Subject: Arc welding robot for cell builders

We supply welding packages to firms that build guarded welding cells. We need a six-axis arc welding robot with a hollow wrist, delivered on its own pedestal, so that they can bolt it into a cell and start. We expect to sell 300 a year as a middle-priced product.

It must carry 6 kg at the tool face, stops at 3 g included, and reach 1,440 mm from the base axis to the wrist centre. With the torch upright it must weld joints 800 mm above the floor, out to 1,200 mm from the base axis. The base should turn 150° each way, and the forearm and the tool 170° each way. We need 200°/s on the first three axes, 350°/s on the wrist axes, and repeatability of ±0.1 mm.

The pedestal's feet must stay within an 800 mm square. Our customers' hoists lift 250 kg, and they will hang the robot without its pedestal and wire spool.

It must take our existing equipment:
- a torch that fits a 62 mm spigot with M4 screws on a 56 mm circle, with a 22 mm cable
- a wire feeder with four M6 feet on 54 × 90 mm, which is at welding voltage
- a 15 kg wire spool, 300 × 100 mm
- a cabinet with 220 V servo drives and two size 16B connectors.

Welding current is 250 A at 60% duty.

Expect spatter, fume and grinding dust. When an axis overruns in a crash, the customer should change a cheap part, not a casting. Axis zeros must be found again on site.

Our own machine shop will build it, with a sand foundry next door. The shop cannot grind gear teeth, and 300 a year will not pay for dies.

## Design

**Reach, and the 800 mm joint**

The shoulder stands 160 mm ahead of the base axis. The lower arm is 577 mm. The forearm axis runs 180 mm above the elbow for 680 mm, so elbow to wrist is √(680² + 180²) = 703 mm. Total reach is 160 + 577 + 703 = 1,440 mm. A lower arm of 575 mm would fall 2 mm short, and the longer one costs J2 only about 1 N m.

With the torch upright, its tip hangs 446 mm below the wrist centre, which must then stand at 1,246 mm. This height decides the pedestal, as the first row below shows.

**Where the cables pass, and where the motors go**

| Choice | Taken | Alternative | Why it loses |
|---|---|---|---|
| Shoulder height | 765 mm, on a 310 mm pedestal: 1,346 mm out at the joint | Base on the floor, shoulder at 455 mm | Reaches only 1,166 mm |
| J1 motor | Beside the axis, 21 to 84 teeth | On the axis | Fills the centre, where eight leads and the gas hose must pass |
| Wrist support | One prong | Fork | Closes the side from which the torch cable is reached |
| J5 and J6 motors | 289 and 344 mm behind the wrist | At the wrist | The J5 motor is 114 mm long: turned inward it would lie across the cable's path, turned outward it would stand out beside the work |
| Wire feeder | On the elbow, in line with J4 | On the turret | The torch cable would have to flex across J2 and J3 |

The J4 tube has a 41 mm bore. It takes the 22 mm torch cable and two sleeved 9 mm leads for the wrist motors.

**What each axis must hold**

The estimated masses are 29 kg for the lower arm, 20 for the elbow, 5 for feeder and shelf, 14 for the forearm and 3 for the wrist, plus the 6 kg load. Stretched level, J2 holds:

(29 × 0.30 + 20 × 0.70 + 5 × 0.53 + 14 × 0.95 + 3 × 1.30 + 6 × 1.41) × 9.81 = 500 N m.

A stop that puts 3 g on the load adds 2 g of braking, or 2 × 9.81 / 1.41 = 14 rad/s². The stretched arm has about 47 kg m² about J2, which then needs 500 + 14 × 47 = 1,160 N m of its 1,500.

At the wrist, 180 N × 0.131 m is 24 N m. The wrist's own weight at 3 g adds about 5. J4 also carries the forearm, whose centre I estimate 60 mm off the J4 axis: 14 kg × 29 m/s² × 0.06 m = 24 N m. It acts partly at right angles to the rest, so J4 needs about 50 in all.

| Axis | Needed, N m | Rated / peak, N m | Motor × ratio before losses, N m | Motor speed at axis top speed, rpm |
|---|---|---|---|---|
| J1 | acceleration | 480 / 1,225 | 4.8 × 130.2 = 625 | 4,990 of 5,000 |
| J2 | 500 | 600 / 1,500 | 6.4 × 121 = 774 | 4,640 of 5,000 |
| J3 | 144; at 3 g at most 432 | 240 / 612 | 2.4 × 126 = 302 | 4,830 of 5,000 |
| J4 | about 50 | 33 / 100 | 1.27 × 75 = 95 | 5,375 of 6,000 |
| J5 | 29 | 34 / 74 | 1.27 × 80 = 102 | 5,730 of 6,000 |
| J6 | 180 N × 0.05 m = 9 | 11 / 22 | 0.32 × 53.8 = 17 | 5,650 of 6,000 |

The stretched arm has about 67 kg m² about J1. The peak torque brings it to 230°/s in 4.0 × 67 / 1,225 = 0.22 s, and stops the load at 1,225 / 67 × 1.57 = 28.7 m/s², or 2.9 g. Gravity acts at right angles to this, so 3 g on the load means √(3² − 1²) = 2.83 g of braking, which takes 1,184 N m. Only 3% is spare, so the inertia must still be worked out from the finished parts.

J1 to J3 use bought cycloidal reducers, whose main bearings are the joints. J4 and J5 use hollow strain-wave units with crossed-roller bearings. The J5 bearing alone carries the wrist. The tool load tilts it with up to 180 N × 0.163 m = 29 N m, to be checked against the supplier's rating.

**Iron up to the elbow, aluminium beyond**

Each extra kilogram at the forearm's centre costs J2 another 9 N m, and only 100 are spare. Elbow housing, forearm and wrist are therefore aluminium.

The lower arm stays in ductile iron. J1 reversing at peak torque puts an estimated ±134 MPa at its cable windows, still to be tested, and cast aluminium would not endure that. The iron's grade must still be named, and its endurance with a cast skin set against that figure. It is a closed box with 7 mm walls, 9 on the inner side. The front and back walls thicken toward the windows, whose corners are rounded 15 mm.

**Turning a hollow flange without grinding teeth**

J6 runs through a 5:1 gearhead, two belts, a shaft inside the J5 reducer, a bought mitre pair, and a 22-tooth pinion on an 82-tooth ring gear. Taking the 18 to 52 belt ratio last keeps the pulls low. At 22 N m the wrist belt pulls 22 / 3.73 / 0.0414 = 143 N, of 160 allowed.

A quench would put the thin ring gear out of round, and the shop cannot grind it true. It is therefore hobbed last, in steel bought at 30 HRC. The solid pinion is case-hardened, and its journal is then ground true to its teeth.

An eccentric sleeve sets the spur pair and shims set the mitres. The two meshes leave an estimated 5.4 arcmin of play at the flange, which is 0.08 mm at the wire, 50 mm off the axis.

**Pieces at 300 a year**

| Pieces | Material | Process and what it asks |
|---|---|---|
| Pedestal | S235 | Sawn tube and laser-cut plate, welded; the base's seat is milled afterwards, so weld distortion does not reach the base |
| Base | Grey iron | Sand cast on one core; 3 mm stock on milled faces |
| Turret, lower arm | Ductile iron | Sand cast with cores; drafted walls |
| Elbow housing, forearm, wrist body, covers | A356 | Sand cast; joint faces and seats milled |
| Lids, motor plates, shelf, spool bracket | S235 | Laser cut; the motor plates' pilots are then milled, and only the bracket is bent |
| Pulleys | 6061 for J4 and J5, C45 for J6 | Turned, grooves milled |
| J1 gears, wrist pinion | 16MnCr5 | Hobbed, case-hardened |
| Ring gear, stop pins | 42CrMo4 | Hobbed last; turned and ground |
| Cable tube, cross and input shafts, tool flange | C45 | Turned |
| Bearing seats, J4 tube and guard, wrist cap, retainer | 6061 | Turned |
| Cable bushes, gaskets | Acetal, NBR | Turned; laser cut |

Motors with brakes and absolute encoders, reducers, bearings, seals, belts, mitre gears and connectors are bought.

**Leads that twist instead of dragging**

Eight leads and the gas hose fill half of the 44 mm bushes in the J1 tube. A free length of 1.1 m takes 168°, or 153° a metre. The wrist leads take 190° in about 0.63 m, or 302° a metre. Both use torsion cable made for 360° a metre.

Four leads and the gas hose climb inside the lower arm in a 36 mm sleeve. Welding current runs in 50 mm² cable, at 250 / 50 = 5 A/mm². The feeder stands on insulating spacers, and its screws pass through insulating bushes.

**Crashes, zeros and the hoist**

Lugs meet Ø20 steel pins in polyurethane sleeves just past both ends of J1, J2 and J3. A crash is meant to bend the pin, which is then changed; that it gives before the cast lug or boss has still to be calculated. J2 and J3 have a pin for each end: with only one, an overrun the other way would end on a casting. Both ends of J5 must get changeable stops too; room for them has still to be worked out, as belts run behind the thin forearm wall beside the wrist. J4 and J6 need none: past their ends they strike no casting and only twist the leads and the torch cable, which can be changed. The model below doesn't have J5's stops yet, and it can't be released until they are in.

A 6 mm gauge pin in a slot across the seam finds the zero of each of J1 to J5. J6 uses a gauge on the tool face. An M12 thread on the elbow takes one eyebolt, rated 340 kg.

**Assembly and service**

1. Weld the pedestal and mill its seat.
2. Hang the J1 reducer, base and cable tube under the turret, and bolt the whole to the pedestal.
3. Add the J1 motor and the J2 drive, then the lower arm, the elbow with its J3 drive, the forearm, and the J4 motor with its belt.
4. Set the wrist's gear meshes on the bench, then bolt the wrist to the J5 reducer.
5. Fit the wrist motors and belts, pull in the harness, and close the covers.
6. Add feeder, spool and torch, and set the zeros.

With only the long cover off, an idler tensions the J6 wrist belt and J6 keeps its zero. Each backup cell has its own diode, so one holds the encoder positions while the other is changed.

**Check against the brief**

| Target | Verdict |
|---|---|
| 6 kg, stops at 3 g | All axes stay within peak torque by estimated masses, J1 with 3% to spare; structure to be tested |
| Reach 1,440 mm | Met: 1,440 |
| 1,200 mm out at 800 mm height | Met: 1,346 |
| Base ±150°, forearm and tool ±170° | Met: ±168°, ±190°; the torch cable's twist to be tested |
| 200 and 350°/s | Met: 230; 430, 430 and 630 |
| ±0.1 mm | To be tested; on reversing, J1's gears alone leave about 0.1 mm of play at full reach, and the reducers' share must be added |
| Feet within 800 mm | Met: 700 |
| 250 kg hoist | Met by estimate: 179 to 190 kg; to be weighed |
| Torch, feeder, spool, cabinet | Sizes met: 62 mm spigot, M4 on 56 mm; M6 feet on 54 × 90 mm; spool 300 × 100 mm; two 16B connectors, 220 V. Your drives' currents and encoder protocol are still to be asked |
| 250 A at 60% | Heating in the sleeve to be tested |
| Spatter and dust | To be tested |
| Crash costs a cheap part | Missed in part: J5 has only controller limits; that the pins of J1 to J3 give before the castings is still to be calculated |
| Zeros on site | Met |
| No tooth grinding, no dies | Met |
| Middle price | Not costed; bought units, castings and shop hours must be priced first |

I accept these weak spots:
- J1's motor has no speed in reserve.
- Bending J5 also turns J6. With J5 at full speed, J6 is held to about 550°/s.

- The wire conduit hangs outside the arm.
- A 3 g stop draws on J4's peak torque. It also draws on J5's once a 6 kg tool's centre lies more than about 30 mm beyond the tool face.

I can't accept the sleeve's tight loop at the elbow. Its radius of about 45 mm is three diameters of the 15 mm lead, and moving cable wants about 7 to 10. A wider loop must be drawn before release.

design.py (build123d, millimetres) builds the pieces and their assembly, and ends with product, the parts list, where each made piece names the folder of its shop programs. Its other words: bodies: what moves as one, the first standing still; joins: how the copies of a body hold; joints: a tree, each at 0 in the pose drawn; couples: gears, screws, belts and cables; cables: drawn only; order: each copy with the way it comes from, and how far; show: about six seconds of the product at work; stands: false if it is held, hung or bolted down; mounted: what a wall, door or bench holds; yearly: how many are made in a year; spec: the ratings, loads, sizes and flows of such a product; drives: what moves each axis; tools: tool points with their payload; tolerances: datums, sizes and fits that matter, by piece. Part 1 of 6:

FILE: design.py
"""Six-axis hollow-wrist arc welding robot, 6 kg, 1,440 mm reach, on its pedestal. It works inside a guarded cell.

The arm points to -y and its lower arm stands at -x. Each link is drawn round its own joint, parallel to the product's axes.
"""
import math
from dataclasses import dataclass
from functools import cache

from build123d import *


# ---------------------------------------------------------------- axes
PEDESTAL_H = 310
BASE_H = 220
TURRET_GAP = 2
SHOULDER_H = 455
SHOULDER_AHEAD = 160
LOWER_ARM = 577
ELBOW_RISE = 180
FOREARM = 680
WRIST_BEND = 90
RANGES = {"J1": (-168, 168), "J2": (-80, 140), "J3": (-150, 78), "J4": (-190, 190), "J5": (-110 - WRIST_BEND, 130 - WRIST_BEND), "J6": (-190, 190)}

BASE_AT = Vector(0, 0, PEDESTAL_H)
TURRET_AT = BASE_AT + (0, 0, BASE_H + TURRET_GAP)
ARM_AT = BASE_AT + (0, -SHOULDER_AHEAD, SHOULDER_H)
ELBOW_AT = ARM_AT + (0, 0, LOWER_ARM)
WRIST_AT = ELBOW_AT + (0, -FOREARM, ELBOW_RISE)

# ---------------------------------------------------------------- shop standards
DRAFT = 1.2
STOCK = 3
LEAD_IN = 0.5
EDGE_BREAK = 0.5  # the chamfer on cut edges that a hand meets
CHAMFER_PAST = 0.4  # how far its cutter reaches past the wall
PILOT_PLAY, SEALED_PLAY = 0.04, 0.15
PRESS = 0.07
NIP = 0.2
SHIM_T = 0.5
GASKET_T, GASKET_SET = 1, 0.8
ZERO_SLOT_W, ZERO_SLOT_DEEP = 6, 8
MARK_SIDE, MARK_T, MARK_SUNK = (16, 6), 1, 1.5
EARTH_BOSS_D, EARTH_FACED = 14, 2
PLUG = 10  # grease ports, M10 x 1
PITCH = {3: 0.5, 4: 0.7, 5: 0.8, 6: 1, 8: 1.25, 10: 1.5, 12: 1.75, 16: 2}
CLEARANCE = {3: 3.4, 4: 4.5, 5: 5.5, 6: 6.6, 8: 9, 10: 11, 16: 18}
COUNTERBORE = {3: 6, 4: 8, 5: 10, 6: 11, 8: 15, 10: 18, 16: 32}
DRILL_POINT = 140
CENTRE = (0, 0)
WAYS = {"+X": Vector(1, 0, 0), "-X": Vector(-1, 0, 0), "+Y": Vector(0, 1, 0), "-Y": Vector(0, -1, 0), "+Z": Vector(0, 0, 1), "-Z": Vector(0, 0, -1)}


# ---------------------------------------------------------------- drawing aids
def tan(degrees):
    return math.tan(math.radians(degrees))


def polar(r, angle, centre=CENTRE):
    return centre[0] + r * math.cos(math.radians(angle)), centre[1] + r * math.sin(math.radians(angle))


def bolt_ring(d, count, first=0, centre=CENTRE):
    return [polar(d / 2, first + 360 * k / count, centre) for k in range(count)]


def bolt_grid(wide, high, centre=CENTRE):
    return [(centre[0] + a * wide / 2, centre[1] + b * high / 2) for a, b in ((1, 1), (-1, 1), (-1, -1), (1, -1))]


def spot(axis, level, u=0, v=0):
    """The point at a level along an axis; u and v run along the other two axes in the order x, y, z."""
    return Vector({"X": (level, u, v), "Y": (u, level, v), "Z": (u, v, level)}[axis[-1]])


def across(axis, level):
    return Plane(spot(axis, level), spot(axis, 0, 1, 0), spot(axis, 0, 1, 0).cross(spot(axis, 0, 0, 1)))


def sense(way):
    return 1 if way[0] == "+" else -1


def rounded(*corners):
    """An outline from its corners (u, v, radius), anticlockwise. An outline is a list of circles (u, v, r) that a thread is wrapped round; r < 0 is hollow."""
    circles = []
    for k, (u, v, r) in enumerate(corners):
        here = Vector(u, v)
        back, on = ((Vector(*c[:2]) - here).normalized() for c in (corners[k - 1], corners[(k + 1) % len(corners)]))
        centre = here + (back + on).normalized() * (r / math.sin(math.acos(back.dot(on)) / 2))
        circles.append((centre.X, centre.Y, math.copysign(r, on.cross(back).Z)))
    return circles


def oblong(u0, u1, v0, v1, r):
    return rounded((u0, v0, r), (u1, v0, r), (u1, v1, r), (u0, v1, r))


def centred(size, at, r):
    return oblong(at[0] - size[0] / 2, at[0] + size[0] / 2, at[1] - size[1] / 2, at[1] + size[1] / 2, r)


def disc(d, centre=CENTRE):
    return [(*centre, d / 2)]


def inset(outline, by):
    return [(u, v, r - by) for u, v, r in outline]


def wrap(outline):
    if len(outline) == 1:
        return Wire.make_circle(outline[0][2], Plane(outline[0][:2]))
    pairs = list(zip(outline, outline[1:] + outline[:1]))
    out = [math.degrees(math.atan2(b[1] - a[1], b[0] - a[0]) - math.asin((b[2] - a[2]) / math.dist(a[:2], b[:2]))) - 90 for a, b in pairs]
    edges = []
    for k, (a, b) in enumerate(pairs):
        if a[2]:
            sweep = (out[k] - out[k - 1]) % 360 - 360 * (a[2] < 0)
            edges.append(Edge.make_three_point_arc(*(polar(a[2], out[k - 1] + sweep * t, a) for t in (0, 0.5, 1))))
        edges.append(Edge.make_line(polar(a[2], out[k], a), polar(b[2], out[k], b)))
    return Wire(edges)


def sketch(axis, level, outline):
    return across(axis, level) * Face(wrap(outline))


def prism(axis, outline, a, b):
    return Solid.extrude(sketch(axis, a, outline), spot(axis, b - a))


def rod(axis, d, a, b, centre=CENTRE):
    return prism(axis, disc(d, centre), a, b)


def drafted(axis, outline, parting, *ends, edge=0, draft=DRAFT):
    """A prism that narrows from the parting to one end or to both, with its end edges rounded."""
    wires = [across(axis, level) * wrap(inset(outline, abs(level - parting) * tan(draft))) for level in sorted((parting, *ends))]
    solid = Solid.make_loft(wires, ruled=True)
    return solid.fillet(edge, [e for level in ends for e in edges_at(solid, axis, level)]) if edge else solid


def edges_at(shape, axis, level):
    return [e for e in shape.edges() if all(abs((e @ t).dot(spot(axis, 1)) - level) < 1e-3 for t in (0, 0.3, 0.6))]


def turned(axis, profile, centre=CENTRE):
    """A solid of revolution from its corners (r, level) or (r, level, corner radius)."""
    half = Plane(spot(axis, 0, *centre), spot(axis, 0, 1, 0), spot(axis, 0, 1, 0).cross(spot(axis, 1)))
    return Solid.revolve(half * Face(wrap(rounded(*((*p, 0)[:3] for p in profile)))), 360, Axis(spot(axis, 0, *centre), spot(axis, 1)))


def half_section(*steps):
    """A turned profile, anticlockwise, from corners (d, z) or (d, z, chamfer)."""
    points = []
    for k, (d, z, *chamfer_size) in enumerate(steps):
        here = Vector(d / 2, z)
        near = [Vector(s[0] / 2, s[1]) for s in (steps[k - 1], steps[(k + 1) % len(steps)])]
        points += [here + (n - here).normalized() * chamfer_size[0] for n in near] if chamfer_size else [here]
    return [(round(p.X, 4), round(p.Y, 4)) for p in points]


def lathed(profile):
    return Plane.XZ * Face(Wire.make_polygon(profile))


def roofed(axis, outline, a, b, pull, edge=0):
    """A prism that lies across the pull: both its ends fall away from the parting through the origin."""
    halves = []
    for side in (1, -1):
        lean = spot(pull, side * tan(DRAFT))
        half = prism(axis, outline, a - 10, b + 10)
        for level, out in ((a, -1), (b, 1)):
            half = half.split(Plane(spot(axis, level), z_dir=spot(axis, out) + lean), Keep.BOTTOM)
        if edge:
            half = half.fillet(edge, [e for e in half.edges() if abs((e % 0.3).dot(spot(axis, 1))) < 0.5])
        halves.append(half.split(Plane((0, 0, 0), z_dir=spot(pull, side)), Keep.TOP))
    return halves[0].fuse(halves[1]).clean().solid()


def blended(body, other, radius):
    """Two bodies as one, with a fillet where they meet."""
    both = body.fuse(other).clean()
    seam = [e for e in both.edges() if all(s.distance_to(e @ 0.4) < 1e-4 for s in (body.shell(), other.shell()))]
    return both.solid().fillet(radius, seam)


def even(rows, count=22):
    """Rows at even steps, on curves that pass through the given ones and never overshoot them."""
    steps = [math.hypot(b[0] - a[0], max(abs(v - u) for u, v in zip(a[1:5], b[1:5]))) for a, b in zip(rows, rows[1:])]
    rates = [[(v - u) / h for u, v in zip(a, b)] for a, b, h in zip(rows, rows[1:], steps)]
    slopes = [rates[0], *([2 * p * q / (p + q) if p * q > 0 else 0 for p, q in zip(a, b)] for a, b in zip(rates, rates[1:])), rates[-1]]
    out = []
    for i in range(count):
        s, k = i * sum(steps) / (count - 1), 0
        while k < len(steps) - 1 and s > steps[k]:
            s, k = s - steps[k], k + 1
        t, h = s / steps[k], steps[k]
        out.append([(1 + 2 * t) * (1 - t) ** 2 * a + t * (1 - t) ** 2 * h * p + t * t * (3 - 2 * t) * b + t * t * (t - 1) * h * q for a, b, p, q in zip(rows[k], rows[k + 1], slopes[k], slopes[k + 1])])
    return out


# ---------------------------------------------------------------- machined features: seats
@dataclass
class Land:
    """A milled face that looks along `way`: the stock above it inside the outline goes. rim: only so wide a band carries stock."""
    name: str
    way: str
    level: float
    outline: list
    rim: float = 0
    stock: float = STOCK + 1
    island: list = None
    walled: bool = False

    def cutters(self):
        top = self.level + sense(self.way) * self.stock
        room = prism(self.way, self.outline, self.level, top)
        return [room - prism(self.way, self.island, self.level, top) if self.island else room]


@dataclass
class Bore:
    """A round seat sunk from a level, with a lead-in. cored: the diameter that is open before."""
    name: str
    way: str
    level: float
    at: tuple
    d: float
    depth: float
    cored: float = 0
    fit: bool = True
    lead: float = LEAD_IN
    above: float = 0

    def cutters(self):
        r, s = self.d / 2, sense(self.way)
        mouth = [(r, -self.lead), (r + self.lead, 0), (0, 0)] if self.lead else [(r, self.above), (0, self.above)]
        return [turned(self.way, [(a, self.level + s * b) for a, b in [(0, -self.depth), (r, -self.depth), *mouth]], self.at)]


@dataclass
class Chamfer:
    """Breaks the outer edge of a milled face at 45 degrees. within: only there, where a wall stands on the rest of the edge."""
    name: str
    way: str
    level: float
    outline: list
    within: list = None

    def cutters(self):
        foot, wide = self.level - sense(self.way) * (EDGE_BREAK + CHAMFER_PAST), inset(self.outline, -CHAMFER_PAST)
        wedge = prism(self.way, wide, foot, self.level) - drafted(self.way, wide, foot, self.level, draft=45)
        return (wedge & prism(self.way, self.within, foot, self.level) if self.within else wedge).solids()


@dataclass
class Undercut:
    """A round groove behind the mouth of a bore; level: its wall that is nearer to the mouth."""
    name: str
    way: str
    level: float
    at: tuple
    d: float
    wide: float

    def cutters(self):
        return [rod(self.way, self.d, self.level, self.level - sense(self.way) * self.wide, self.at)]


@dataclass
class Holes:
    """Like holes from one level. kind: drill, ream or tap (d and depth are the thread's). sink: a counterbore's diameter and depth."""
    name: str
    way: str
    level: float
    spots: list
    d: float
    depth: float
    kind: str = "drill"
    through: bool = False
    sink: tuple = None
    above: float = 0
    fine: float = 0

    @property
    def pitch(self):
        return self.fine or PITCH[self.d]

    @property
    def drill(self):
        return {"drill": lambda: self.d, "ream": lambda: round(self.d - 0.2, 1) if self.d < 13 else round(self.d) - 0.5, "tap": lambda: round(self.d - self.pitch + 0.01, 1)}[self.kind]()

    @property
    def drilled(self):
        return self.depth + (0 if self.through else {"drill": lambda: 0, "ream": lambda: 1.5, "tap": lambda: 3 * self.pitch}[self.kind]())

    def cutters(self):
        r, core = self.d / 2, self.drill / 2
        if self.through:
            floor = [(0, -self.depth), (r, -self.depth)]
        else:
            floor = [(0, -self.drilled - core / tan(DRILL_POINT / 2)), (core, -self.drilled)] + [(core, -self.depth), (r, -self.depth)] * (core < r)
        mouth = [(r, -self.sink[1]), (self.sink[0] / 2, -self.sink[1]), (self.sink[0] / 2, self.above)] if self.sink else [(r, self.above)]
        one = turned(self.way, [(a, self.level + sense(self.way) * b) for a, b in [*floor, *mouth, (0, self.above)]])
        return [one.translate(spot(self.way, 0, *s)) for s in self.spots]


def tapped(name, way, level, spots, size, depth, **more):
    return Holes(name, way, level, spots, size, depth, "tap", **more)


def passing(name, way, level, spots, size, depth, sunk=0, **more):
    return Holes(name, way, level, spots, CLEARANCE[size], depth, through=True, sink=(COUNTERBORE[size], sunk) if sunk else None, **more)


def ring_seat(name, way, level, at, d, cored):
    """A rebate in which an O-ring is squeezed by a quarter."""
    return Bore(f"{name} O-ring seat", way, level, at, d, CORD_GROOVE[0], cored=cored, fit=False, lead=0)


def zero_slot(joint, way, seam, centre, r, angle):
    """One half of a slot across a joint's seam, cut with the reducer's seat. A 6 mm gauge pin lies in both halves when the joint stands as drawn."""
    outline = [(*polar(r + out, angle, centre), ZERO_SLOT_W / 2) for out in (-2, 9)]
    return Land(f"{joint} zero slot", way, seam - sense(way) * ZERO_SLOT_DEEP, outline, stock=ZERO_SLOT_DEEP + 1, walled=True)


def mark_flat(joint, way, seam, centre, r, angle):
    """A shallow flat round a zero slot, for the index plate behind it."""
    half, deep = MARK_SIDE[0] / 2 + 3.5, ZERO_SLOT_DEEP + MARK_SIDE[1] + 0.5
    outline = [(*polar(v, angle + 90, polar(u, angle, centre)), corner) for u, v, corner in oblong(r - MARK_SUNK, r + 8, -half, half, 3)]
    return Land(f"{joint} index plate flat", way, seam - sense(way) * deep, outline, stock=deep + 1, walled=True)


def earth_thread(way, level, at):
    """A bare spot face with a thread of its own for an earth lug."""
    return tapped("earth screw", way, level, [at], 4, 9, sink=(16, EARTH_FACED), above=1)


def machine(*features):
    for feature in features:
        add(feature.cutters(), mode=Mode.SUBTRACT)


# ---------------------------------------------------------------- bought units: catalogue sizes
@dataclass(frozen=True)
class Servo:
    """Flange face on z = 0, shaft toward +z, key toward +x, plugs toward +y."""
    name: str
    side: float
    pilot: tuple  # diameter, height
    bolts: tuple  # circle, thread, flange thickness
    shaft: tuple  # diameter, end of the collar, end of the shaft, end thread
    lengths: tuple  # stator, brake, encoder
    encoder_d: float
    plug: tuple  # diameter, height over the axis
    grams: tuple  # stator, rotor, brake, encoder


@dataclass(frozen=True)
class Cycloid:
    """A solid cycloidal reducer. The case flange seats on z = 0, the output looks toward +z."""
    name: str
    flange: tuple  # diameter, thickness
    body: tuple  # diameter, length behind the seat, length before it
    bolts: tuple  # circle, count, thread
    output: tuple  # diameter, height of its face
    output_bolts: tuple  # circle, thread, angle within a cluster
    motor_face: float
    ratio: float
    grams: tuple  # case, output, input


J1_SERVO = Servo("AC servo motor 130 mm, 220 V 1.5 kW 4.8 N m 5000 rpm, 24 V brake, thermal protector, 17-bit absolute encoder, shaft seal", 130, (110, 5), (145, 8, 12), (19, 8, 55, 8), (100, 40, 42), 90, (30, 96), (4300, 1700, 1500, 400))
J2_SERVO = Servo("AC servo motor 130 mm, 220 V 2 kW 6.4 N m 5000 rpm, 24 V brake, thermal protector, 17-bit absolute encoder, shaft seal", 130, (110, 5), (145, 8, 12), (19, 8, 55, 6), (106, 38, 34), 90, (30, 96), (4900, 2000, 1500, 400))
J3_SERVO = Servo("AC servo motor 80 mm, 220 V 750 W 2.4 N m 5000 rpm, 24 V brake, thermal protector, 17-bit absolute encoder, shaft seal", 80, (70, 3), (90, 5, 8), (19, 5, 35, 6), (90, 34, 30), 66, (16, 54), (1750, 700, 550, 150))
WRIST_SERVO = Servo("AC servo motor 60 mm, 220 V 400 W 1.27 N m 6000 rpm, 24 V brake, thermal protector, 17-bit absolute encoder", 60, (50, 3), (70, 4, 7), (14, 5, 25, 5), (66, 28, 20), 42, (9, 30), (900, 330, 330, 80))
J6_SERVO = Servo("AC servo motor 40 mm, 220 V 100 W 0.32 N m 6000 rpm, 24 V brake, thermal protector, 17-bit absolute encoder", 40, (30, 2.5), (46, 4, 5), (8, 3, 20, 0), (56, 28, 20), 28, (7, 20), (330, 90, 160, 50))
KEYS = {10: (3, 1.8, 1.4), 14: (5, 3, 2.3), 19: (6, 3.5, 2.8), 8: (2, 1.2, 1)}  # DIN 6885: width, depth in the shaft, depth in the hub
GEARHEAD = "planetary gearbox 42 mm, 5:1, 9 N m, backlash 5 arcmin"
GEARHEAD_SIDE, GEARHEAD_L, GEARHEAD_RATIO, GEARHEAD_PILOT, GEARHEAD_BOLTS, GEARHEAD_COLLAR = 42, 52, 5, 26, 34, 10

J1_REDUCER = "hollow cycloidal reducer size 50C, 490 N m, with main bearing and seal"
J1_FLANGE_D, J1_FLANGE_T, J1_SPIGOT_D, J1_SPIGOT_H, J1_CARRIER_D, J1_CARRIER_FACE, J1_REDUCER_RATIO = 222, 20, 182, 18, 160, -62, 32.54
J1_CASE_BOLTS = bolt_ring(204, 12, 15)
J1_CARRIER_BOLTS = bolt_ring(124, 9, 0)
J1_SUN_D, J1_SUN_TOP, J1_SUN_BOLTS = 100, 26, bolt_ring(86, 6)
J2_REDUCER = Cycloid("cycloidal reducer size 60N, 121:1, 600 N m, with main bearing and seal", (183, 20), (150, 22, 42), (166, 12, 8), (130, 48), (100, 10, 26), -48, 121, (3700, 4900, 300))
J3_REDUCER = Cycloid("cycloidal reducer size 25N, 126:1, 245 N m, with main bearing and seal", (133, 18), (112, 21, 36), (122, 12, 5), (96, 41), (72, 8, 28), -47, 126, (1450, 2150, 200))
J4_REDUCER = "hollow strain wave reducer size 32, 50:1, bore 46, with crossed roller bearing and seals"
J4_OUTPUT_D, J4_OUTPUT_T, J4_CASE_D, J4_CASE_L, J4_INPUT_D, J4_INPUT_END, J4_BORE, J4_RATIO = 142, 20, 116, 34, 64, 91, 46, 50
J5_REDUCER = "hollow strain wave reducer size 20, 80:1, with crossed roller bearing and seals"
J5_FLANGE_D, J5_FLANGE_T, J5_CASE_D, J5_CASE_L, J5_INPUT_D, J5_INPUT_END, J5_RATIO = 94, 10, 74, 11, 40, 19, 80
BEARINGS = {"6813": (65, 85, 10), "6901": (12, 24, 6), "62200": (10, 30, 14), "6000": (10, 26, 8), "6201": (12, 32, 10), "RB6013": (60, 90, 13)}  # bore, outside, width
SEAT_TIGHT = 0.01
CORD, CORD_GROOVE = 2, (1.5, 2.8)

# ---------------------------------------------------------------- gears and belts
PRESSURE_ANGLE = 20
J1_MODULE, CENTRE_TEETH, J1_PINION_TEETH = 2, 84, 21
J6_MODULE, FLANGE_TEETH, SIDE_TEETH = 1, 82, 22
MITRE_MODULE, MITRE_TEETH, MITRE_FACE = 1.5, 18, 6.5
# How much thinner each gear's teeth are. An eccentric sleeve sets J6's spur pair to 0.04 and shims its mitres to 0.03: 5.4 arcmin at the flange, under 7 with run-out.
J1_BACKLASH, J6_BACKLASH, MITRE_BACKLASH = 0.1, 0.02, 0.015
BELT_PITCH, BELT_W, BELT_BACK, PITCH_LINE = 5, 9, 1.7, 0.57  # HTD 5M
GROOVE_DEEP, GROOVE_ROOT_R, GROOVE_TIP_R, GROOVE_FLANK = 2.16, 1.56, 0.48, 7  # HTD 5M pulley groove
# J6 takes its belt ratio last, at the wrist: at 22 N m peak the wrist belt pulls 143 N and the motor belt 128 N, of 160 N allowed.
MOTOR_TEETH, J4_TEETH, J5_TEETH, J6_MOTOR_TEETH, SMALL_TEETH, LARGE_TEETH = 32, 48, 32, 20, 18, 52
PULLEY_FLANGE_T, PULLEY_FLANGE_OVER, PULLEY_FACE = 1.5, 2.5, 11.5
PLATE_T, SLOT_TRAVEL = 5, 3


def pulley_d(teeth):
    return round(teeth * BELT_PITCH / math.pi - 2 * PITCH_LINE, 2)


def flange_d(teeth):
    return round(pulley_d(teeth) + 2 * PULLEY_FLANGE_OVER)


def pulley_rim(teeth, at=CENTRE):
    return *at, pulley_d(teeth) / 2


def output_bolts(unit):
    circle, _, step = unit.output_bolts
    return [polar(circle / 2, cluster + k * step) for cluster in (0, 120, 240) for k in (-1, 0, 1)]


def motor_bolts(servo, centre=CENTRE, first=45):
    return bolt_ring(servo.bolts[0], 4, first, centre)


# ---------------------------------------------------------------- pedestal
PEDESTAL_SIDE, TOP_T = 500, 20
TOP_SEAT, TOP_SEAT_SIDE = 18.5, 342  # the seat of the base is milled after welding, and stays bare to earth the pedestal
TOP_UNDER = PEDESTAL_H - TOP_SEAT
LEG_SIDE, TUBE_WALL, TUBE_R = 80, 5, 8
TOP_OUTLINE = centred((PEDESTAL_SIDE, PEDESTAL_SIDE), CENTRE, TUBE_R)
SOLE_SIDE, SOLE_T, SOLE_OUT = 180, 15, 100
UPPER_RAIL, LOWER_RAIL, LOWER_RAIL_Z = (50, 90), (60, 40), 126
ANCHOR_D, ANCHOR_EDGE, ANCHOR_STEP = 18, 48, 75
LEG_AT = (PEDESTAL_SIDE - LEG_SIDE) / 2
LEG_L = TOP_UNDER - SOLE_T
RAIL_L = PEDESTAL_SIDE - 2 * LEG_SIDE
RAIL_INSET = TUBE_R
BASE_BOLTS = bolt_grid(270, 270)
BASE_DOWELS = [(-100, -148), (100, -148)]
DOWEL_D, DOWEL_L, DOWEL_TIGHT, DOWEL_IN = 12, 30, 0.03, TOP_SEAT - 1
DIAMOND_LAND, DIAMOND_WAIST, DOWEL_POSITION = 2.5, 9, 0.04  # the round dowel places the base, and a diamond pin, relieved along the line of the two, clocks it
TOP_ISLAND_D, TOP_VENTS = 220, Holes("vent and clamping holes", "+Z", TOP_T, bolt_ring(180, 4, 45), 6.6, TOP_T, through=True)  # under the hollow of the base
TOP_CUTS = [Land("base seat", "+Z", TOP_SEAT, centred((TOP_SEAT_SIDE, TOP_SEAT_SIDE), CENTRE, 32), island=disc(TOP_ISLAND_D), walled=True),
            tapped("base bolts", "+Z", TOP_SEAT, BASE_BOLTS, 16, TOP_SEAT, through=True), Holes("dowels", "+Z", TOP_SEAT, BASE_DOWELS, DOWEL_D - DOWEL_TIGHT, TOP_SEAT, "ream", through=True)]
ANCHORS = [(SOLE_SIDE / 2 - ANCHOR_EDGE - a, SOLE_SIDE / 2 - ANCHOR_EDGE - b) for a, b in ((0, 0), (ANCHOR_STEP, 0), (0, ANCHOR_STEP))]


def box_tube(wide, high, length):
    with BuildPart() as tube:
        with BuildSketch():
            RectangleRounded(wide, high, TUBE_R)
            RectangleRounded(wide - 2 * TUBE_WALL, high - 2 * TUBE_WALL, TUBE_R - TUBE_WALL, mode=Mode.SUBTRACT)
        extrude(amount=length)
    return tube.part


@cache
def make_leg():
    return box_tube(LEG_SIDE, LEG_SIDE, LEG_L)


@cache
def make_upper_rail():
    return box_tube(*UPPER_RAIL, RAIL_L)


@cache
def make_lower_rail():
    return box_tube(*LOWER_RAIL, RAIL_L)


@cache
def make_foot_plate():
    with BuildPart() as foot:
        with BuildSketch():
            RectangleRounded(SOLE_SIDE, SOLE_SIDE, 6)
            with Locations(*ANCHORS):
                Circle(ANCHOR_D / 2, mode=Mode.SUBTRACT)
        extrude(amount=SOLE_T)
    return foot.part


def top_blank():
    with BuildPart() as blank:
        with BuildSketch():
            add(Face(wrap(TOP_OUTLINE)))
        extrude(amount=TOP_T)
    return blank.part


@cache
def make_top_plate():
    with BuildPart() as top:
        add(top_blank())
        chamfer(top.edges().filter_by(Plane.XY), EDGE_BREAK)
        machine(TOP_VENTS, *TOP_CUTS)
    return top.part


# ---------------------------------------------------------------- base
FOOT_SIDE, FOOT_T, FOOT_R = 334, 22, 32
BASE_D = 302
BASE_WALL = 10
REAR_BOX_W, REAR_BOX_Y, REAR_BOX_BOTTOM, REAR_BOX_H = 210, 228, 14, 212
DECK_UNDER, DECK_TOP = 142, 163
DECK_SEAT = BASE_H + TURRET_GAP + J1_CARRIER_FACE
REAR_BOX_TOP_W = REAR_BOX_W - 2 * (REAR_BOX_H - REAR_BOX_BOTTOM) * tan(1.05)
REAR_EDGE = rounded((-REAR_BOX_W / 2, REAR_BOX_BOTTOM, 0.6), (REAR_BOX_W / 2, REAR_BOX_BOTTOM, 0.6), (REAR_BOX_TOP_W / 2, REAR_BOX_H, 5), (-REAR_BOX_TOP_W / 2, REAR_BOX_H, 5))
REAR_WINDOW = oblong(-84, 84, 28, 196, 8)
PANEL = oblong(-100, 100, 18, 206, 8)
PANEL_SCREWS = [(x, z) for x in (-92, 92) for z in (28, 112, 196)]
DRAINS = bolt_ring(236, 4, 45)
CABLE_TUBE_D, CABLE_TUBE_BODY, CABLE_TUBE_SEAT, CABLE_TUBE_COLLAR, CABLE_TUBE_BORE = 55, 56, 58, 68, 48  # from the seal's track down
COLLAR_SEAT = DECK_UNDER + 2
STOP_D, BUFFER_D, STOP_FACED = 20, 34, 2  # tough pins in polyurethane sleeves: a crash bends the pin, which is then changed
J1_BUFFER_AT, J1_BUFFER_H, J1_STOP_L, J1_STOP_BOSS = (0, 170), 30, 75, 56
J1_CARRIER_RING, J1_OUTLET_AT = 100, polar(44, 100)  # old grease leaves the reducer inside the O-ring under its carrier
GRIP_TURN, GRIP_SIZE, GRIP_BORE, GRIP_SPAN = 20, (71, 30, 58), 40, 52  # DIN 3015 pipe clamp of size 5, hung under the deck
GRIP_AT = polar(102, GRIP_TURN)
GRIP_SCREWS = bolt_ring(GRIP_SPAN, 2, GRIP_TURN, GRIP_AT)
BASE_EARTH_AT = (-48, 96)
J1_ZERO = (CENTRE, BASE_D / 2, 245)


def stop_seat(joint, way, level, spots, pin_length, buffer_high):
    return Holes(f"{joint} stop pin", way, level, spots, STOP_D, STOP_FACED + pin_length - buffer_high, "ream", sink=(BUFFER_D + 1, STOP_FACED))


BASE_CUTS = {
    "sole": Land("sole", "-Z", 0, oblong(-FOOT_SIDE / 2 - 4, FOOT_SIDE / 2 + 4, -FOOT_SIDE / 2 - 4, FOOT_SIDE / 2 + 4, FOOT_R), rim=92),
    "sole edge": Chamfer("sole", "-Z", 0, inset(centred((FOOT_SIDE, FOOT_SIDE), CENTRE, FOOT_R), STOCK * tan(2))),
    "dowels": Holes("dowel holes", "-Z", 0, BASE_DOWELS, DOWEL_D + 0.02, FOOT_T, "ream", through=True),
    "collar": Bore("cable tube collar", "-Z", DECK_UNDER, CENTRE, CABLE_TUBE_COLLAR + 2, COLLAR_SEAT - DECK_UNDER, cored=48, fit=False, lead=0),
    "tube ring": ring_seat("cable tube", "-Z", COLLAR_SEAT, CENTRE, CABLE_TUBE_SEAT + 3 * CORD, 48),
    "tube entry": Bore("cable tube entry", "-Z", COLLAR_SEAT + CORD_GROOVE[0], CENTRE, CABLE_TUBE_SEAT + 0.2, 1.5, cored=48, fit=False),
    "outlet": tapped("J1 grease outlet", "-Z", DECK_UNDER, [J1_OUTLET_AT], PLUG, DECK_TOP - DECK_UNDER, through=True, sink=(16, 2), fine=1),
    "grip": tapped("harness grip", "-Z", DECK_UNDER, GRIP_SCREWS, 6, DECK_TOP - DECK_UNDER, through=True),
    "earth": earth_thread("-Z", DECK_UNDER, BASE_EARTH_AT),
    "carrier": passing("carrier screws", "-Z", DECK_UNDER, J1_CARRIER_BOLTS, 10, DECK_TOP - DECK_UNDER, sunk=2),
    "rim": Land("rim", "+Z", BASE_H, disc(BASE_D + 6), rim=18),
    "rim edge": Chamfer("rim", "+Z", BASE_H, disc(BASE_D)),
    "seat": Bore("carrier seat", "+Z", DECK_TOP, CENTRE, J1_CARRIER_D + PILOT_PLAY, DECK_TOP - DECK_SEAT, cored=48),
    "ring": ring_seat("carrier", "+Z", DECK_SEAT, CENTRE, J1_CARRIER_RING + 2 * CORD, 48),
    "tube": Bore("cable tube seat", "+Z", DECK_SEAT - CORD_GROOVE[0], CENTRE, CABLE_TUBE_SEAT - PRESS, DECK_SEAT - COLLAR_SEAT - 3, cored=48, lead=0),
    "J1 zero": zero_slot("J1", "+Z", BASE_H, *J1_ZERO), "J1 mark": mark_flat("J1", "+Z", BASE_H, *J1_ZERO),
    "bolts": passing("base bolts", "+Z", FOOT_T, BASE_BOLTS, 16, FOOT_T, sunk=2),
    "buffer": stop_seat("J1", "+Z", REAR_BOX_H, [J1_BUFFER_AT], J1_STOP_L, J1_BUFFER_H),
    "rear": Land("connector face", "+Y", REAR_BOX_Y, oblong(-110, 110, 8, 218, 8), rim=30),
    "rear edge": Chamfer("connector face", "+Y", REAR_BOX_Y, REAR_EDGE),
    "panel": tapped("connector plate", "+Y", REAR_BOX_Y, PANEL_SCREWS, 5, 11),
    "drains": Holes("drain holes", "+Z", DECK_TOP, DRAINS, 6.6, DECK_TOP - DECK_UNDER, through=True),
}


@cache
def base_outer():
    foot = drafted("Z", oblong(-FOOT_SIDE / 2, FOOT_SIDE / 2, -FOOT_SIDE / 2, FOOT_SIDE / 2, FOOT_R), -STOCK, FOOT_T, edge=3, draft=2)
    drum = drafted("Z", disc(BASE_D + 2 * BASE_H * tan(1.05)), 0, BASE_H + STOCK, draft=1.05)
    box = drafted("Z", oblong(-REAR_BOX_W / 2, REAR_BOX_W / 2, 40, REAR_BOX_Y + 40, 11), REAR_BOX_BOTTOM, REAR_BOX_H, edge=5, draft=1.05)
    with BuildPart() as base:
        add(blended(foot, drum, 6))
        add(box.split(across("Y", REAR_BOX_Y + STOCK), Keep.TOP))
    return base.part


@cache
def base_rooms():
    r = BASE_D / 2 - BASE_WALL
    under = turned("Z", [(0, -12), (r + 3, -12), (r + 1, DECK_UNDER + 8, 8), (88, DECK_UNDER + 8, 5), (80, DECK_UNDER, 5), (0, DECK_UNDER)])
    over = turned("Z", [(0, DECK_TOP), (r, DECK_TOP, 8), (r, BASE_H + 12), (0, BASE_H + 12)])
    passage = prism("Y", inset(REAR_WINDOW, -5), 95, REAR_BOX_Y - 18) - rod("Z", BASE_D, DECK_UNDER, BASE_H + 12) - rod("Z", J1_STOP_BOSS, REAR_BOX_H - BASE_CUTS["buffer"].depth - 12, BASE_H, J1_BUFFER_AT)
    bosses = [prism("Z", [(*at, GRIP_SIZE[1] / 2 + 3) for at in GRIP_SCREWS], DECK_UNDER, DECK_TOP), rod("Z", EARTH_BOSS_D, DECK_UNDER, DECK_TOP, BASE_EARTH_AT)]
    return [under - bosses, over, rod("Z", 48, DECK_UNDER - 5, DECK_TOP + 5), passage, prism("Y", REAR_WINDOW, REAR_BOX_Y - 30, REAR_BOX_Y + 12)]


def casting(outer, rooms, cuts):
    with BuildPart() as cast:
        add(outer)
        for room in rooms:
            add(room, mode=Mode.SUBTRACT)
        machine(*cuts.values())
    return cast.part


@cache
def make_base():
    return casting(base_outer(), base_rooms(), BASE_CUTS)


# ---------------------------------------------------------------- turret
J2_AT = (-SHOULDER_AHEAD, SHOULDER_H - BASE_H - TURRET_GAP)
TURRET_PARTING = -30
TURRET_D, TURRET_DISC_T = 302, 28
TURRET_STEP_D, TURRET_STEP_H, TURRET_STEP_RAMP = 296, 50, (-112, 35)  # the ramp: where it begins, its slope
J2_BARREL_D, J2_SEAM, J2_BARREL_END = 204, -120, -14
J2_SEAT = -92
J2_MOTOR_FACE = J2_SEAT - J2_REDUCER.motor_face
NECK_BACK = -22
# z, front, back, right, left, fullness
TURRET_NECK = [(20, -145, 140, -134, 145, 2), (48, -141, 134, -123, 141, 2.1), (76, -143, 126, -117, 140, 2.2), (100, -150, 105, -116, 133, 2.3), (120, -161, 70, -115, 104, 2.5),
               (136, -174, 35, -114, 42, 2.7), (150, -186, 12, -113, -17, 2.9), (180, -204, -24, -113, -21, 3), (215, -215, -50, -112, -22, 3), (250, -218, -72, -111, -22, 3)]
TURRET_HOLLOW = [(26, -133, 124, -116, 133, 2), (50, -132, 122, -112, 131, 2.1), (76, -133, 116, -107, 129, 2.2), (96, -139, 96, -106, 120, 2.3), (111, -146, 70, -105, 92, 2.4),
                 (126, -155, 40, -104, 32, 2.6), (140, -164, 14, -103, -24, 2.8), (170, -170, -20, -102, -27, 3)]
CABLE_BOX = dict(near=-119, far=24, front=-26, back=158, bottom=26, top=124)
BOX_ROOM = rounded((-111, 10, 4), (-97, 10, 7), (-97, -2, 4), (2, -2, 4), (2, 10, 7), (16, 10, 4), (16, 136, 4), (2, 136, 7), (2, 149, 4), (-97, 149, 4), (-97, 136, 7), (-111, 136, 4))
BOX_FLOOR, GEAR_CASE_D, GEAR_ROOF, GEAR_CASE_TOP = 36, 200, 55, 76
LID_SCREWS = [(x, y) for x in (-107, 12) for y in (1, 146)]
LID_FRONT = -10
GLAND_AT, GLAND_HOLE, GLAND_FACE_D = (72, 74), 40.5, 50
J1_PAD = dict(far=162, front=-34, back=116, bottom=24, top=92)
J1_PAD_SIDE = oblong(J1_PAD["front"], J1_PAD["back"], J1_PAD["bottom"], J1_PAD["top"] + STOCK + 3, 8)
J1_PINION_ANGLE = 25
J1_MOTOR_AT = polar(J1_MODULE * (CENTRE_TEETH + J1_PINION_TEETH) / 2, J1_PINION_ANGLE)
J1_LUG_W, J1_LUG_OUT, J1_LUG_H = 28, 174, 22
J1_LUG = oblong(-J1_LUG_W / 2, J1_LUG_W / 2, -J1_LUG_OUT, -TURRET_D / 2 + 20, 4)
CENTRE_SEAT_DEEP = 9.5  # the centre gear's bearing floats, clear of the seat's floor
J1_SEAL_TOP = GEAR_CASE_TOP - 3  # a shoulder holds the seal against the grease gun
J2_STOP_R, J2_STOP_ANGLES, J2_BUFFER_BOSS, ARM_BUFFER_H, ARM_STOP_L = 119, (-2.5, 264), -119, 18, 50  # the angles: for J2's rear end, for its forward end
J2_BUFFERS_AT = [polar(J2_STOP_R, angle, J2_AT) for angle in J2_STOP_ANGLES]
BRACKET_SCREWS = bolt_grid(70, 26, (44, 58))
TURRET_DRAINS = [(-86, 114), (-10, 138), (-104, 60)]
TURRET_EARTH_AT, EARTH_BOSS_TOP = (-4, 66), GEAR_CASE_TOP + 4
J2_ZERO = (J2_BARREL_D / 2 - 2, 180)
J2_CASE_BOLTS = bolt_ring(*J2_REDUCER.bolts[:2], 15, J2_AT)
SOLE_EDGE = [(*CENTRE, TURRET_D / 2), (-J1_LUG_W / 2 - 3, -TURRET_D / 2 - 2.5, -3), *J1_LUG[:2], (J1_LUG_W / 2 + 3, -TURRET_D / 2 - 2.5, -3)]  # the chamfer runs round the lug
TURRET_CUTS = {
    "sole": Land("sole", "-Z", 0, disc(2 * J1_LUG_OUT + 8), rim=94),
    "sole edge": Chamfer("sole", "-Z", 0, SOLE_EDGE),
    "spigot": Bore("J1 reducer spigot", "-Z", 0, CENTRE, J1_SPIGOT_D + SEALED_PLAY, J1_SPIGOT_H + 4, cored=176, lead=1),
    "case": tapped("J1 case screws", "-Z", 0, J1_CASE_BOLTS, 8, 17),
    "bearing": Bore("centre gear bearing", "-Z", GEAR_ROOF, CENTRE, BEARINGS["6813"][1] + 0.02, CENTRE_SEAT_DEEP, cored=66),
    "seal": Bore("cable tube seal", "-Z", GEAR_ROOF + CENTRE_SEAT_DEEP, CENTRE, 72, J1_SEAL_TOP - GEAR_ROOF - CENTRE_SEAT_DEEP, cored=66),
    "lid": Land("lid face", "+Z", CABLE_BOX["top"], oblong(CABLE_BOX["near"] - 3, CABLE_BOX["far"] + 3, LID_FRONT, CABLE_BOX["back"] + 3, 10), rim=28, stock=6, walled=True),
    "lid edges": Chamfer("lid face", "+Z", CABLE_BOX["top"], oblong(CABLE_BOX["near"], CABLE_BOX["far"], CABLE_BOX["front"], CABLE_BOX["back"] + 10, 1),
                         within=oblong(CABLE_BOX["near"] - 2, CABLE_BOX["far"] + 2, LID_FRONT + 10, CABLE_BOX["back"], 1)),
    "lid screws": tapped("lid screws", "+Z", CABLE_BOX["top"], LID_SCREWS, 5, 9),
    "J1 pad": Land("J1 motor face", "+Z", J1_PAD["top"], oblong(CABLE_BOX["far"] + 3, J1_PAD["far"] + 14, NECK_BACK + 0.5, J1_PAD["back"] + 10, 10), rim=40, stock=7, walled=True),
    "J1 ring": ring_seat("J1 motor", "+Z", J1_PAD["top"], J1_MOTOR_AT, J1_SERVO.pilot[0] + 3 * CORD, 100),
    "J1 pilot": Bore("J1 motor pilot", "+Z", J1_PAD["top"] - CORD_GROOVE[0], J1_MOTOR_AT, J1_SERVO.pilot[0] + PILOT_PLAY, 5.5, cored=100),
    "J1 motor": tapped("J1 motor screws", "+Z", J1_PAD["top"], motor_bolts(J1_SERVO, J1_MOTOR_AT), 8, 16),
    "seam": Land("J2 seam", "-X", J2_SEAM, disc(J2_BARREL_D + 1, J2_AT), rim=34),
    "seam edge": Chamfer("J2 seam", "-X", J2_SEAM, inset(disc(J2_BARREL_D, J2_AT), (TURRET_PARTING - J2_SEAM) * tan(1.05))),
    "recess": Bore("J2 reducer seat", "-X", J2_SEAM, J2_AT, J2_REDUCER.flange[0] + 2, J2_SEAT - J2_SEAM, cored=144, fit=False),
    "J2 spigot": Bore("J2 reducer spigot", "-X", J2_SEAT, J2_AT, J2_REDUCER.body[0] + PILOT_PLAY, J2_REDUCER.body[1] + 2, cored=114, lead=1),
    "J2 pilot": Bore("J2 motor pilot", "-X", J2_SEAT + J2_REDUCER.body[1] + 2, J2_AT, J2_SERVO.pilot[0] + PILOT_PLAY, 28, cored=104, lead=0),
    "J2 case": tapped("J2 case screws", "-X", J2_SEAT, J2_CASE_BOLTS, 8, 17),
    "buffer": stop_seat("J2", "-X", J2_BUFFER_BOSS, J2_BUFFERS_AT, ARM_STOP_L, ARM_BUFFER_H),
    "gland": Holes("conduit gland", "-X", CABLE_BOX["near"], [GLAND_AT], GLAND_HOLE, 10, through=True, sink=(GLAND_FACE_D, 2)),
    "J2 face": Bore("J2 motor face", "+X", J2_MOTOR_FACE + STOCK, J2_AT, 170, STOCK, cored=104, fit=False, lead=0),
    "J2 ring": ring_seat("J2 motor", "+X", J2_MOTOR_FACE, J2_AT, J2_SERVO.pilot[0] + 3 * CORD, 104),
    "J1 zero": zero_slot("J1", "-Z", 0, *J1_ZERO), "J1 mark": mark_flat("J1", "-Z", 0, *J1_ZERO),
    "J2 zero": zero_slot("J2", "-X", J2_SEAM, J2_AT, *J2_ZERO), "J2 mark": mark_flat("J2", "-X", J2_SEAM, J2_AT, *J2_ZERO),
    "earth": earth_thread("+Z", EARTH_BOSS_TOP, TURRET_EARTH_AT),
    "J2 motor": tapped("J2 motor screws", "+X", J2_MOTOR_FACE, motor_bolts(J2_SERVO, J2_AT, 0), 8, 15),
    "bracket pad": Land("spool bracket face", "+X", J1_PAD["far"], oblong(J1_PAD["front"] - 2, J1_PAD["back"] + 2, J1_PAD["bottom"] - 2, J1_PAD["top"] + 8, 6)),
    "bracket edge": Chamfer("spool bracket face", "+X", J1_PAD["far"], inset(J1_PAD_SIDE, (J1_PAD["far"] - TURRET_PARTING) * tan(1.05))),
    "bracket": tapped("spool bracket", "+X", J1_PAD["far"], BRACKET_SCREWS, 8, 13),
    "drains": Holes("drain holes", "+Z", BOX_FLOOR, TURRET_DRAINS, 6.6, BOX_FLOOR + STOCK, through=True),
    "J1 grease": tapped("J1 grease plug", "+Z", GEAR_CASE_TOP, [(-76, 16)], PLUG, GEAR_CASE_TOP - GEAR_ROOF, through=True, sink=(16, 4), fine=1),
    "J2 grease": tapped("J2 grease plug", "+Z", J2_AT[1] + J2_BARREL_D / 2, [(-59, J2_AT[0] - 24)], PLUG, 58, through=True, sink=(16, 7), fine=1),
}


def neck_section(z, front, back, right, left, fullness):
    """Two half superellipses that lean in from the parting."""
    middle, half, edges = (front + back) / 2, (back - front) / 2, []
    for deep in (right - TURRET_PARTING, left - TURRET_PARTING):
        lean = abs(deep) * tan(2 * DRAFT)
        turns = [math.pi * k / 120 for k in range(121)]
        rise = [abs(math.sin(t)) ** (2 / fullness) if 0 < k < 120 else 0 for k, t in enumerate(turns)]
        fine = [Vector(TURRET_PARTING + deep * r, middle + (half - lean * r) * math.copysign(abs(math.cos(t)) ** (2 / fullness), math.cos(t)), z) for t, r in zip(turns, rise)]
        path = Wire.make_polygon(fine, close=False)
        ways = [Vector(way * deep, -lean, 0).normalized() * (path.length / 12) for way in (1, -1)]
        edges.append(Edge.make_spline(path.positions([k / 12 for k in range(13)]), ways, parameters=list(range(13)), scale=False))
    return Wire(edges)


def neck(rows, back, count):
    body = Solid.make_loft([neck_section(*row) for row in even(rows, count)])
    return (body & drafted("X", oblong(-400, back, -100, 400, 20), TURRET_PARTING, -200, 200)).solid()


@cache
def turret_outer():
    r, box = TURRET_D / 2, CABLE_BOX
    step = turned("Z", [(0, 0), (TURRET_STEP_D / 2, 0), (TURRET_STEP_D / 2, TURRET_STEP_H, 3), (0, TURRET_STEP_H)])
    with BuildPart() as turret:
        add(turned("Z", [(0, -STOCK), (r, -STOCK), (r, TURRET_DISC_T, 4), (r - 50, TURRET_DISC_T + 10), (0, TURRET_DISC_T + 10)]))
        add(step.split(Plane((TURRET_STEP_RAMP[0], 0, TURRET_STEP_H), z_dir=(-tan(TURRET_STEP_RAMP[1]), 0, 1)), Keep.BOTTOM))
        add(prism("Z", J1_LUG, -STOCK, J1_LUG_H))
        add(neck(TURRET_NECK, NECK_BACK, 22))
        add(drafted("X", disc(J2_BARREL_D, J2_AT), TURRET_PARTING, J2_SEAM - STOCK, J2_BARREL_END, edge=2.5, draft=1.05))
        add(drafted("X", oblong(box["front"], box["back"], box["bottom"], box["top"] + STOCK + 2, 7), TURRET_PARTING, box["near"], box["far"], edge=3))
        add(drafted("X", J1_PAD_SIDE, TURRET_PARTING, J1_PAD["far"] + STOCK, draft=1.05))
        for angle in J2_STOP_ANGLES:
            add(drafted("X", [(*polar(J2_STOP_R - 26, angle, J2_AT), 32), (*polar(J2_STOP_R, angle, J2_AT), 20)], TURRET_PARTING, J2_BUFFER_BOSS, TURRET_PARTING + 6, edge=2))
    return turret.part


@cache
def turret_rooms():
    gear_case = turned("Z", [(0, 0), (GEAR_CASE_D / 2, 0), (GEAR_CASE_D / 2, GEAR_CASE_TOP, 10), (0, GEAR_CASE_TOP)])
    hollow = neck(TURRET_HOLLOW, NECK_BACK - 14, 14) - rod("X", J2_BARREL_D - 8, -130, 0, J2_AT) - gear_case
    box = prism("Z", BOX_ROOM, BOX_FLOOR, CABLE_BOX["top"] + 14) - gear_case - rod("Z", EARTH_BOSS_D, GEAR_CASE_TOP - 4, EARTH_BOSS_TOP, TURRET_EARTH_AT)
    window = prism("Y", oblong(-88, -4, GEAR_CASE_TOP + 2, CABLE_BOX["top"] - 12, 10), -50, 14)
    gears = turned("Z", [(0, -12), (88, -12), (88, 20), (91, 24), (91, GEAR_ROOF, 4), (33, GEAR_ROOF), (33, GEAR_CASE_TOP + 8), (0, GEAR_CASE_TOP + 8)])
    mouth = prism("Z", oblong(-40, 15, -38, 38, 14), GEAR_CASE_TOP, CABLE_BOX["top"] - 15)
    pinion = turned("Z", [(0, 25), (36, 25, 6), (36, 36, 6), (50, 50, 6), (50, J1_PAD["top"] + 16), (0, J1_PAD["top"] + 16)], J1_MOTOR_AT)
    wall = J2_SEAT + J2_REDUCER.body[1] - 1
    barrel = turned("X", [(0, J2_SEAM - 12), (72, J2_SEAM - 12), (72, wall), (52, wall), (52, J2_MOTOR_FACE + STOCK), (89, J2_MOTOR_FACE + STOCK, 3), (90, J2_BARREL_END + 6), (0, J2_BARREL_END + 6)], J2_AT)
    return [hollow, box, window, mouth, gears, pinion, barrel]


@cache
def make_turret():
    return casting(turret_outer(), turret_rooms(), TURRET_CUTS)


# ---------------------------------------------------------------- lower arm
J3_AT = (0, LOWER_ARM)
J2_HUB_D, J2_HUB_OUT, J2_HUB_FLOOR, J2_DISH_D = 200, -174, -159, 148
J3_HUB_D, J3_HUB_OUT, J3_HUB_FLOOR, J3_DISH_D = 152, -135, -118, 108
J3_SEAM = -80
J3_ZERO = (J3_HUB_D / 2, 198)
J3_SEAT = -57
SEAM_GAP = 1
ARM_EDGE = 11
ARM_WALL, ARM_LEAN = 7, 2
HUB_RINGS = {"J2": 76, "J3": 55}
GREASE_POCKET = (0.55, 6)  # share of the output face, depth

# z, outer face, inner face, front, back
ARM_ROWS = [(-20, -166, -137, -88, 90), (35, -186, -137, -82, 101), (95, -206, -141, -48, 105), (155, -212, -150, -22, 106), (290, -212, -153, -16, 104),
            (412, -209, -151, -18, 100), (470, -196, -141, -30, 94), (524, -168, -122, -50, 83), (590, -128, -100, -64, 66)]
ARM_CHANNEL = [(-12, -240, -162, -64, 64), (35, -240, -162, -66, 80), (95, -240, -161, -36, 90), (155, -240, -160, -14, 96), (290, -240, -162, -9, 97),
               (412, -240, -160, -6, 88), (470, -240, -150, -15, 79), (524, -240, -132, -35, 66), (584, -240, -121, -44, 44)]
WINDOW_R = 15
ARM_FACE = rounded((-46, 80, 0), (-25, 116, WINDOW_R), (0, 118, 0), (91, 94, WINDOW_R), (85, 58, 0), (130, 58, 0),
                   (130, 497, 0), (75, 497, 0), (81, 461, WINDOW_R), (-9, 440, WINDOW_R), (-19, 479, 0), (-46, 479, 0))
SLEEVE_D, SADDLE_REACH = 36, 32
SADDLES = [(-163, (10, 88), 0), (-154, (50, 490), 180)]  # seat, screw, which way the clamp points
HUB_BLANKS = [(J2_HUB_FLOOR, (20, -55)), (-137, (14, LOWER_ARM - 63))]
ARM_EARTH_AT, ARM_EARTH_BOSS = (72, 62), -169
J3_STOP_R, J3_STOPS, J3_EAR = 98, ((60, 48), (155, 64)), (-126, -82)  # the stops, for J3's lower and upper end: angle, radius of the ear's root
J3_BUFFERS_AT = [polar(J3_STOP_R, angle, J3_AT) for angle, _ in J3_STOPS]
J2_LUG = rounded((-44, 84, 4), (2, 84, 4), (4, 126, 4), (-46, 116, 4))
J2_OUTPUT_FACE, J3_OUTPUT_FACE = J2_SEAT - J2_REDUCER.output[1], J3_SEAT - J3_REDUCER.output[1]


def hub_cuts(joint, at, d, seam, unit, face, floor, zero):
    clear = face + 4
    return {
        f"{joint} rim": Land(f"{joint} hub rim", "+X", seam - SEAM_GAP, disc(d + 2, at), rim=(d - unit.output[0]) / 2 + 6),
        f"{joint} edge": Chamfer(f"{joint} hub rim", "+X", seam - SEAM_GAP, disc(d, at)),
        f"{joint} recess": Bore(f"{joint} case clearance", "+X", seam - SEAM_GAP, at, unit.body[0] + 5, seam - SEAM_GAP - clear, cored=unit.output[0] - 6, fit=False),
        f"{joint} pilot": Bore(f"{joint} output pilot", "+X", clear, at, unit.output[0] + PILOT_PLAY, clear - face, cored=unit.output[0] * GREASE_POCKET[0]),
        f"{joint} ring": ring_seat(f"{joint} output", "+X", face, at, HUB_RINGS[joint] + 2 * CORD, unit.output[0] * GREASE_POCKET[0]),
        f"{joint} zero": zero_slot(joint, "+X", seam - SEAM_GAP, at, *zero), f"{joint} mark": mark_flat(joint, "+X", seam - SEAM_GAP, at, *zero),
        f"{joint} screws": passing(f"{joint} output screws", "-X", floor, [(at[0] + u, at[1] + v) for u, v in output_bolts(unit)], unit.output_bolts[1], face - floor + STOCK, sunk=1, above=6),
        f"{joint} grease": tapped(f"{joint} grease plugs", "-X", floor, bolt_ring(unit.output[0] / 2 - 12, 2, 0, at), PLUG, face - floor + STOCK, through=True, sink=(16, 1), above=6, fine=1),
    }


ARM_CUTS = {
    **hub_cuts("J2", CENTRE, J2_HUB_D, J2_SEAM, J2_REDUCER, J2_OUTPUT_FACE, J2_HUB_FLOOR, J2_ZERO),
    **hub_cuts("J3", J3_AT, J3_HUB_D, J3_SEAM, J3_REDUCER, J3_OUTPUT_FACE, J3_HUB_FLOOR, J3_ZERO),
    **{f"saddle {k}": tapped("saddle clamp", "-X", level - 2, [at], 6, 12, sink=(20, 2)) for k, (level, at, _) in enumerate(SADDLES)},
    **{f"blank {k}": tapped("spare thread for a dress clip", "-X", level, [at], 8, 13, sink=(16, 3), above=4) for k, (level, at) in enumerate(HUB_BLANKS)},
    "earth": earth_thread("-X", ARM_EARTH_BOSS, ARM_EARTH_AT),
    "buffer": stop_seat("J3", "+X", J3_EAR[1], J3_BUFFERS_AT, ARM_STOP_L, ARM_BUFFER_H),
}


def arm_section(z, outer, inner, front, back, edge):
    """A box that narrows to front and back from the plane of the two axes."""
    fore, aft = -front * tan(ARM_LEAN), back * tan(ARM_LEAN)
    corners = [(outer + fore, front, edge), (inner - fore, front, edge), (inner, 0, 0), (inner - aft, back, edge), (outer + aft, back, edge), (outer, 0, 0)]
    return across("Z", z) * wrap(rounded(*corners))


def arm_hub(d, centre, seam, out):
    r = d / 2
    return turned("X", [(0, out + 8), (r - 32, out + 8), (r - 17, out - 1, 10), (r, out + 2, 9), (r, seam - SEAM_GAP + STOCK), (0, seam - SEAM_GAP + STOCK)], centre)


@cache
def arm_outer():
    with BuildPart() as arm:
        add(Solid.make_loft([arm_section(*row, ARM_EDGE) for row in even(ARM_ROWS)]))
        add(arm_hub(J2_HUB_D, CENTRE, J2_SEAM, J2_HUB_OUT))
        add(arm_hub(J3_HUB_D, J3_AT, J3_SEAM, J3_HUB_OUT))
        add(roofed("X", J2_LUG, -160, J2_SEAM - 3, "Y"))
        for at, (_, root) in zip(J3_BUFFERS_AT, J3_STOPS):
            add(prism("X", [(*J3_AT, root), (*at, 20)], *J3_EAR))
    return arm.part


@cache
def arm_channel():
    """The cable way, open to the outer side at both ends."""
    inside = [(outer + ARM_WALL, z) for z, outer, *_ in even(ARM_ROWS)]
    closing = [inside[-1], (-260, inside[-1][1]), (-260, inside[0][1]), inside[0]]
    band = Face(Wire([Edge.make_spline(inside), *(Edge.make_line(a, b) for a, b in zip(closing, closing[1:]))]))
    front, back = (Solid.extrude(across("Y", 0) * band, (abs(y) * tan(ARM_LEAN), y, 0)) for y in (-80, 140))
    wall = (front + back) & prism("X", ARM_FACE, -270, -140)
    return Solid.make_loft([arm_section(*row, 5) for row in even(ARM_CHANNEL)]) - wall


@cache
def arm_rooms():
    bosses = [rod("X", 18, level - 2, level + 20, at) for level, at, _ in SADDLES] + [rod("X", EARTH_BOSS_D, ARM_EARTH_BOSS, ARM_EARTH_BOSS + 20, ARM_EARTH_AT)]
    dishes = [turned("X", [(0, -230), (d / 2, -230), (d / 2, floor, 4), (0, floor)], at) for d, floor, at in ((J2_DISH_D, J2_HUB_FLOOR, CENTRE), (J3_DISH_D, J3_HUB_FLOOR, J3_AT))]
    share, deep = GREASE_POCKET
    pilots = [turned("X", [(0, face - deep), (d * share / 2, face - deep, 2), (d * share / 2, face + STOCK), (d / 2 - 3, face + STOCK), (d / 2 - 3, seam + 12), (0, seam + 12)], at)
              for d, face, seam, at in ((J2_REDUCER.output[0], J2_OUTPUT_FACE, J2_SEAM, CENTRE), (J3_REDUCER.output[0], J3_OUTPUT_FACE, J3_SEAM, J3_AT))]
    return [arm_channel() - bosses, *dishes, *pilots]


@cache
def make_lower_arm():
    return casting(arm_outer(), arm_rooms(), ARM_CUTS)


# ---------------------------------------------------------------- elbow housing
J4_AT = (0, ELBOW_RISE)
J3_BARREL_D, J3_BARREL_END = 158, 45
J3_MOTOR_FACE = J3_SEAT - J3_REDUCER.motor_face
ELBOW_REAR, ELBOW_FRONT = -126, -271
J4_BARREL_D = 182
J4_FACE = ELBOW_FRONT - 6
J4_SEAT = J4_FACE + J4_OUTPUT_T + J4_CASE_L
J4_WALL = J4_SEAT + 14
J4_MOTOR_AT, J4_MOTOR_FACE = (114, ELBOW_RISE), -141
J4_SLOTS = [(J4_MOTOR_AT[0] + u, ELBOW_RISE + v) for u, v in ((-22, 39), (-41, 0), (-22, -39))]
J4_CASE_BOLTS = bolt_ring(96, 8, 22.5)
ELBOW_HEAD = [(*J4_AT, J4_BARREL_D / 2 + 1), (J4_MOTOR_AT[0] + 18, ELBOW_RISE - 18, 28), (J4_MOTOR_AT[0] + 18, ELBOW_RISE + 18, 28)]
RIM_W = 10
REAR_RIM = [(*J4_AT, 64), (92, ELBOW_RISE - 36, 24), *ELBOW_HEAD[1:], (92, ELBOW_RISE + 36, 24)]
REAR_SCREWS = [polar(REAR_RIM[k][2] - RIM_W / 2, angle, REAR_RIM[k]) for k, angle in ((0, 120), (0, 180), (0, 240), (1, 270), (2, -25), (3, 25), (4, 90))]
J4_PLATE_OUTLINE = [(-42, 0, 8), (-22, -39, 7.5), (25, -24, 6), (25, 24, 6), (-22, 39, 7.5)]
ELBOW_NECK_SIDE, ELBOW_WING_SIDE = -50, 92
ELBOW_NECK = rounded((-38, -68, 12), (-38, 40, 12), (-72, 62, 25), (-78, 102, 25), (-146, 115, 12), (-146, 150, 12), (-224, 150, 12), (-214, 72, 30))
ELBOW_WING = rounded((-92, 30, 14), (-92, 96, 14), (-146, 110, 10), (-146, 158, 14), (-208, 158, 14), (-204, 78, 25), (-158, 32, 20))
NECK_ROOM = rounded((-58, -36, 8), (-58, 40, 8), (-82, 60, 12), (-86, 94, 12), (-142, 104, 3), (-142, 130, 8), (-204, 130, 8), (-204, 76, 20))
JUNCTION_FACE, JUNCTION_OUT = -98, -152
JUNCTION = rounded((-218, 154, 14), (-170, 154, 14), (-128, 194, 14), (-128, 242, 14), (-158, 268, 14), (-238, 268, 14), (-257, 248, 14), (-257, 184, 14))
JUNCTION_SCREWS = [(-194, 166), (-163, 257), (-242, 248), (-240, 182)]
SHELF_SEAT, SHELF_SCREWS = 98, bolt_grid(60, 44, (-3, 0))
GROMMET_HOLE, FEEDER_HOLE = 25, 32
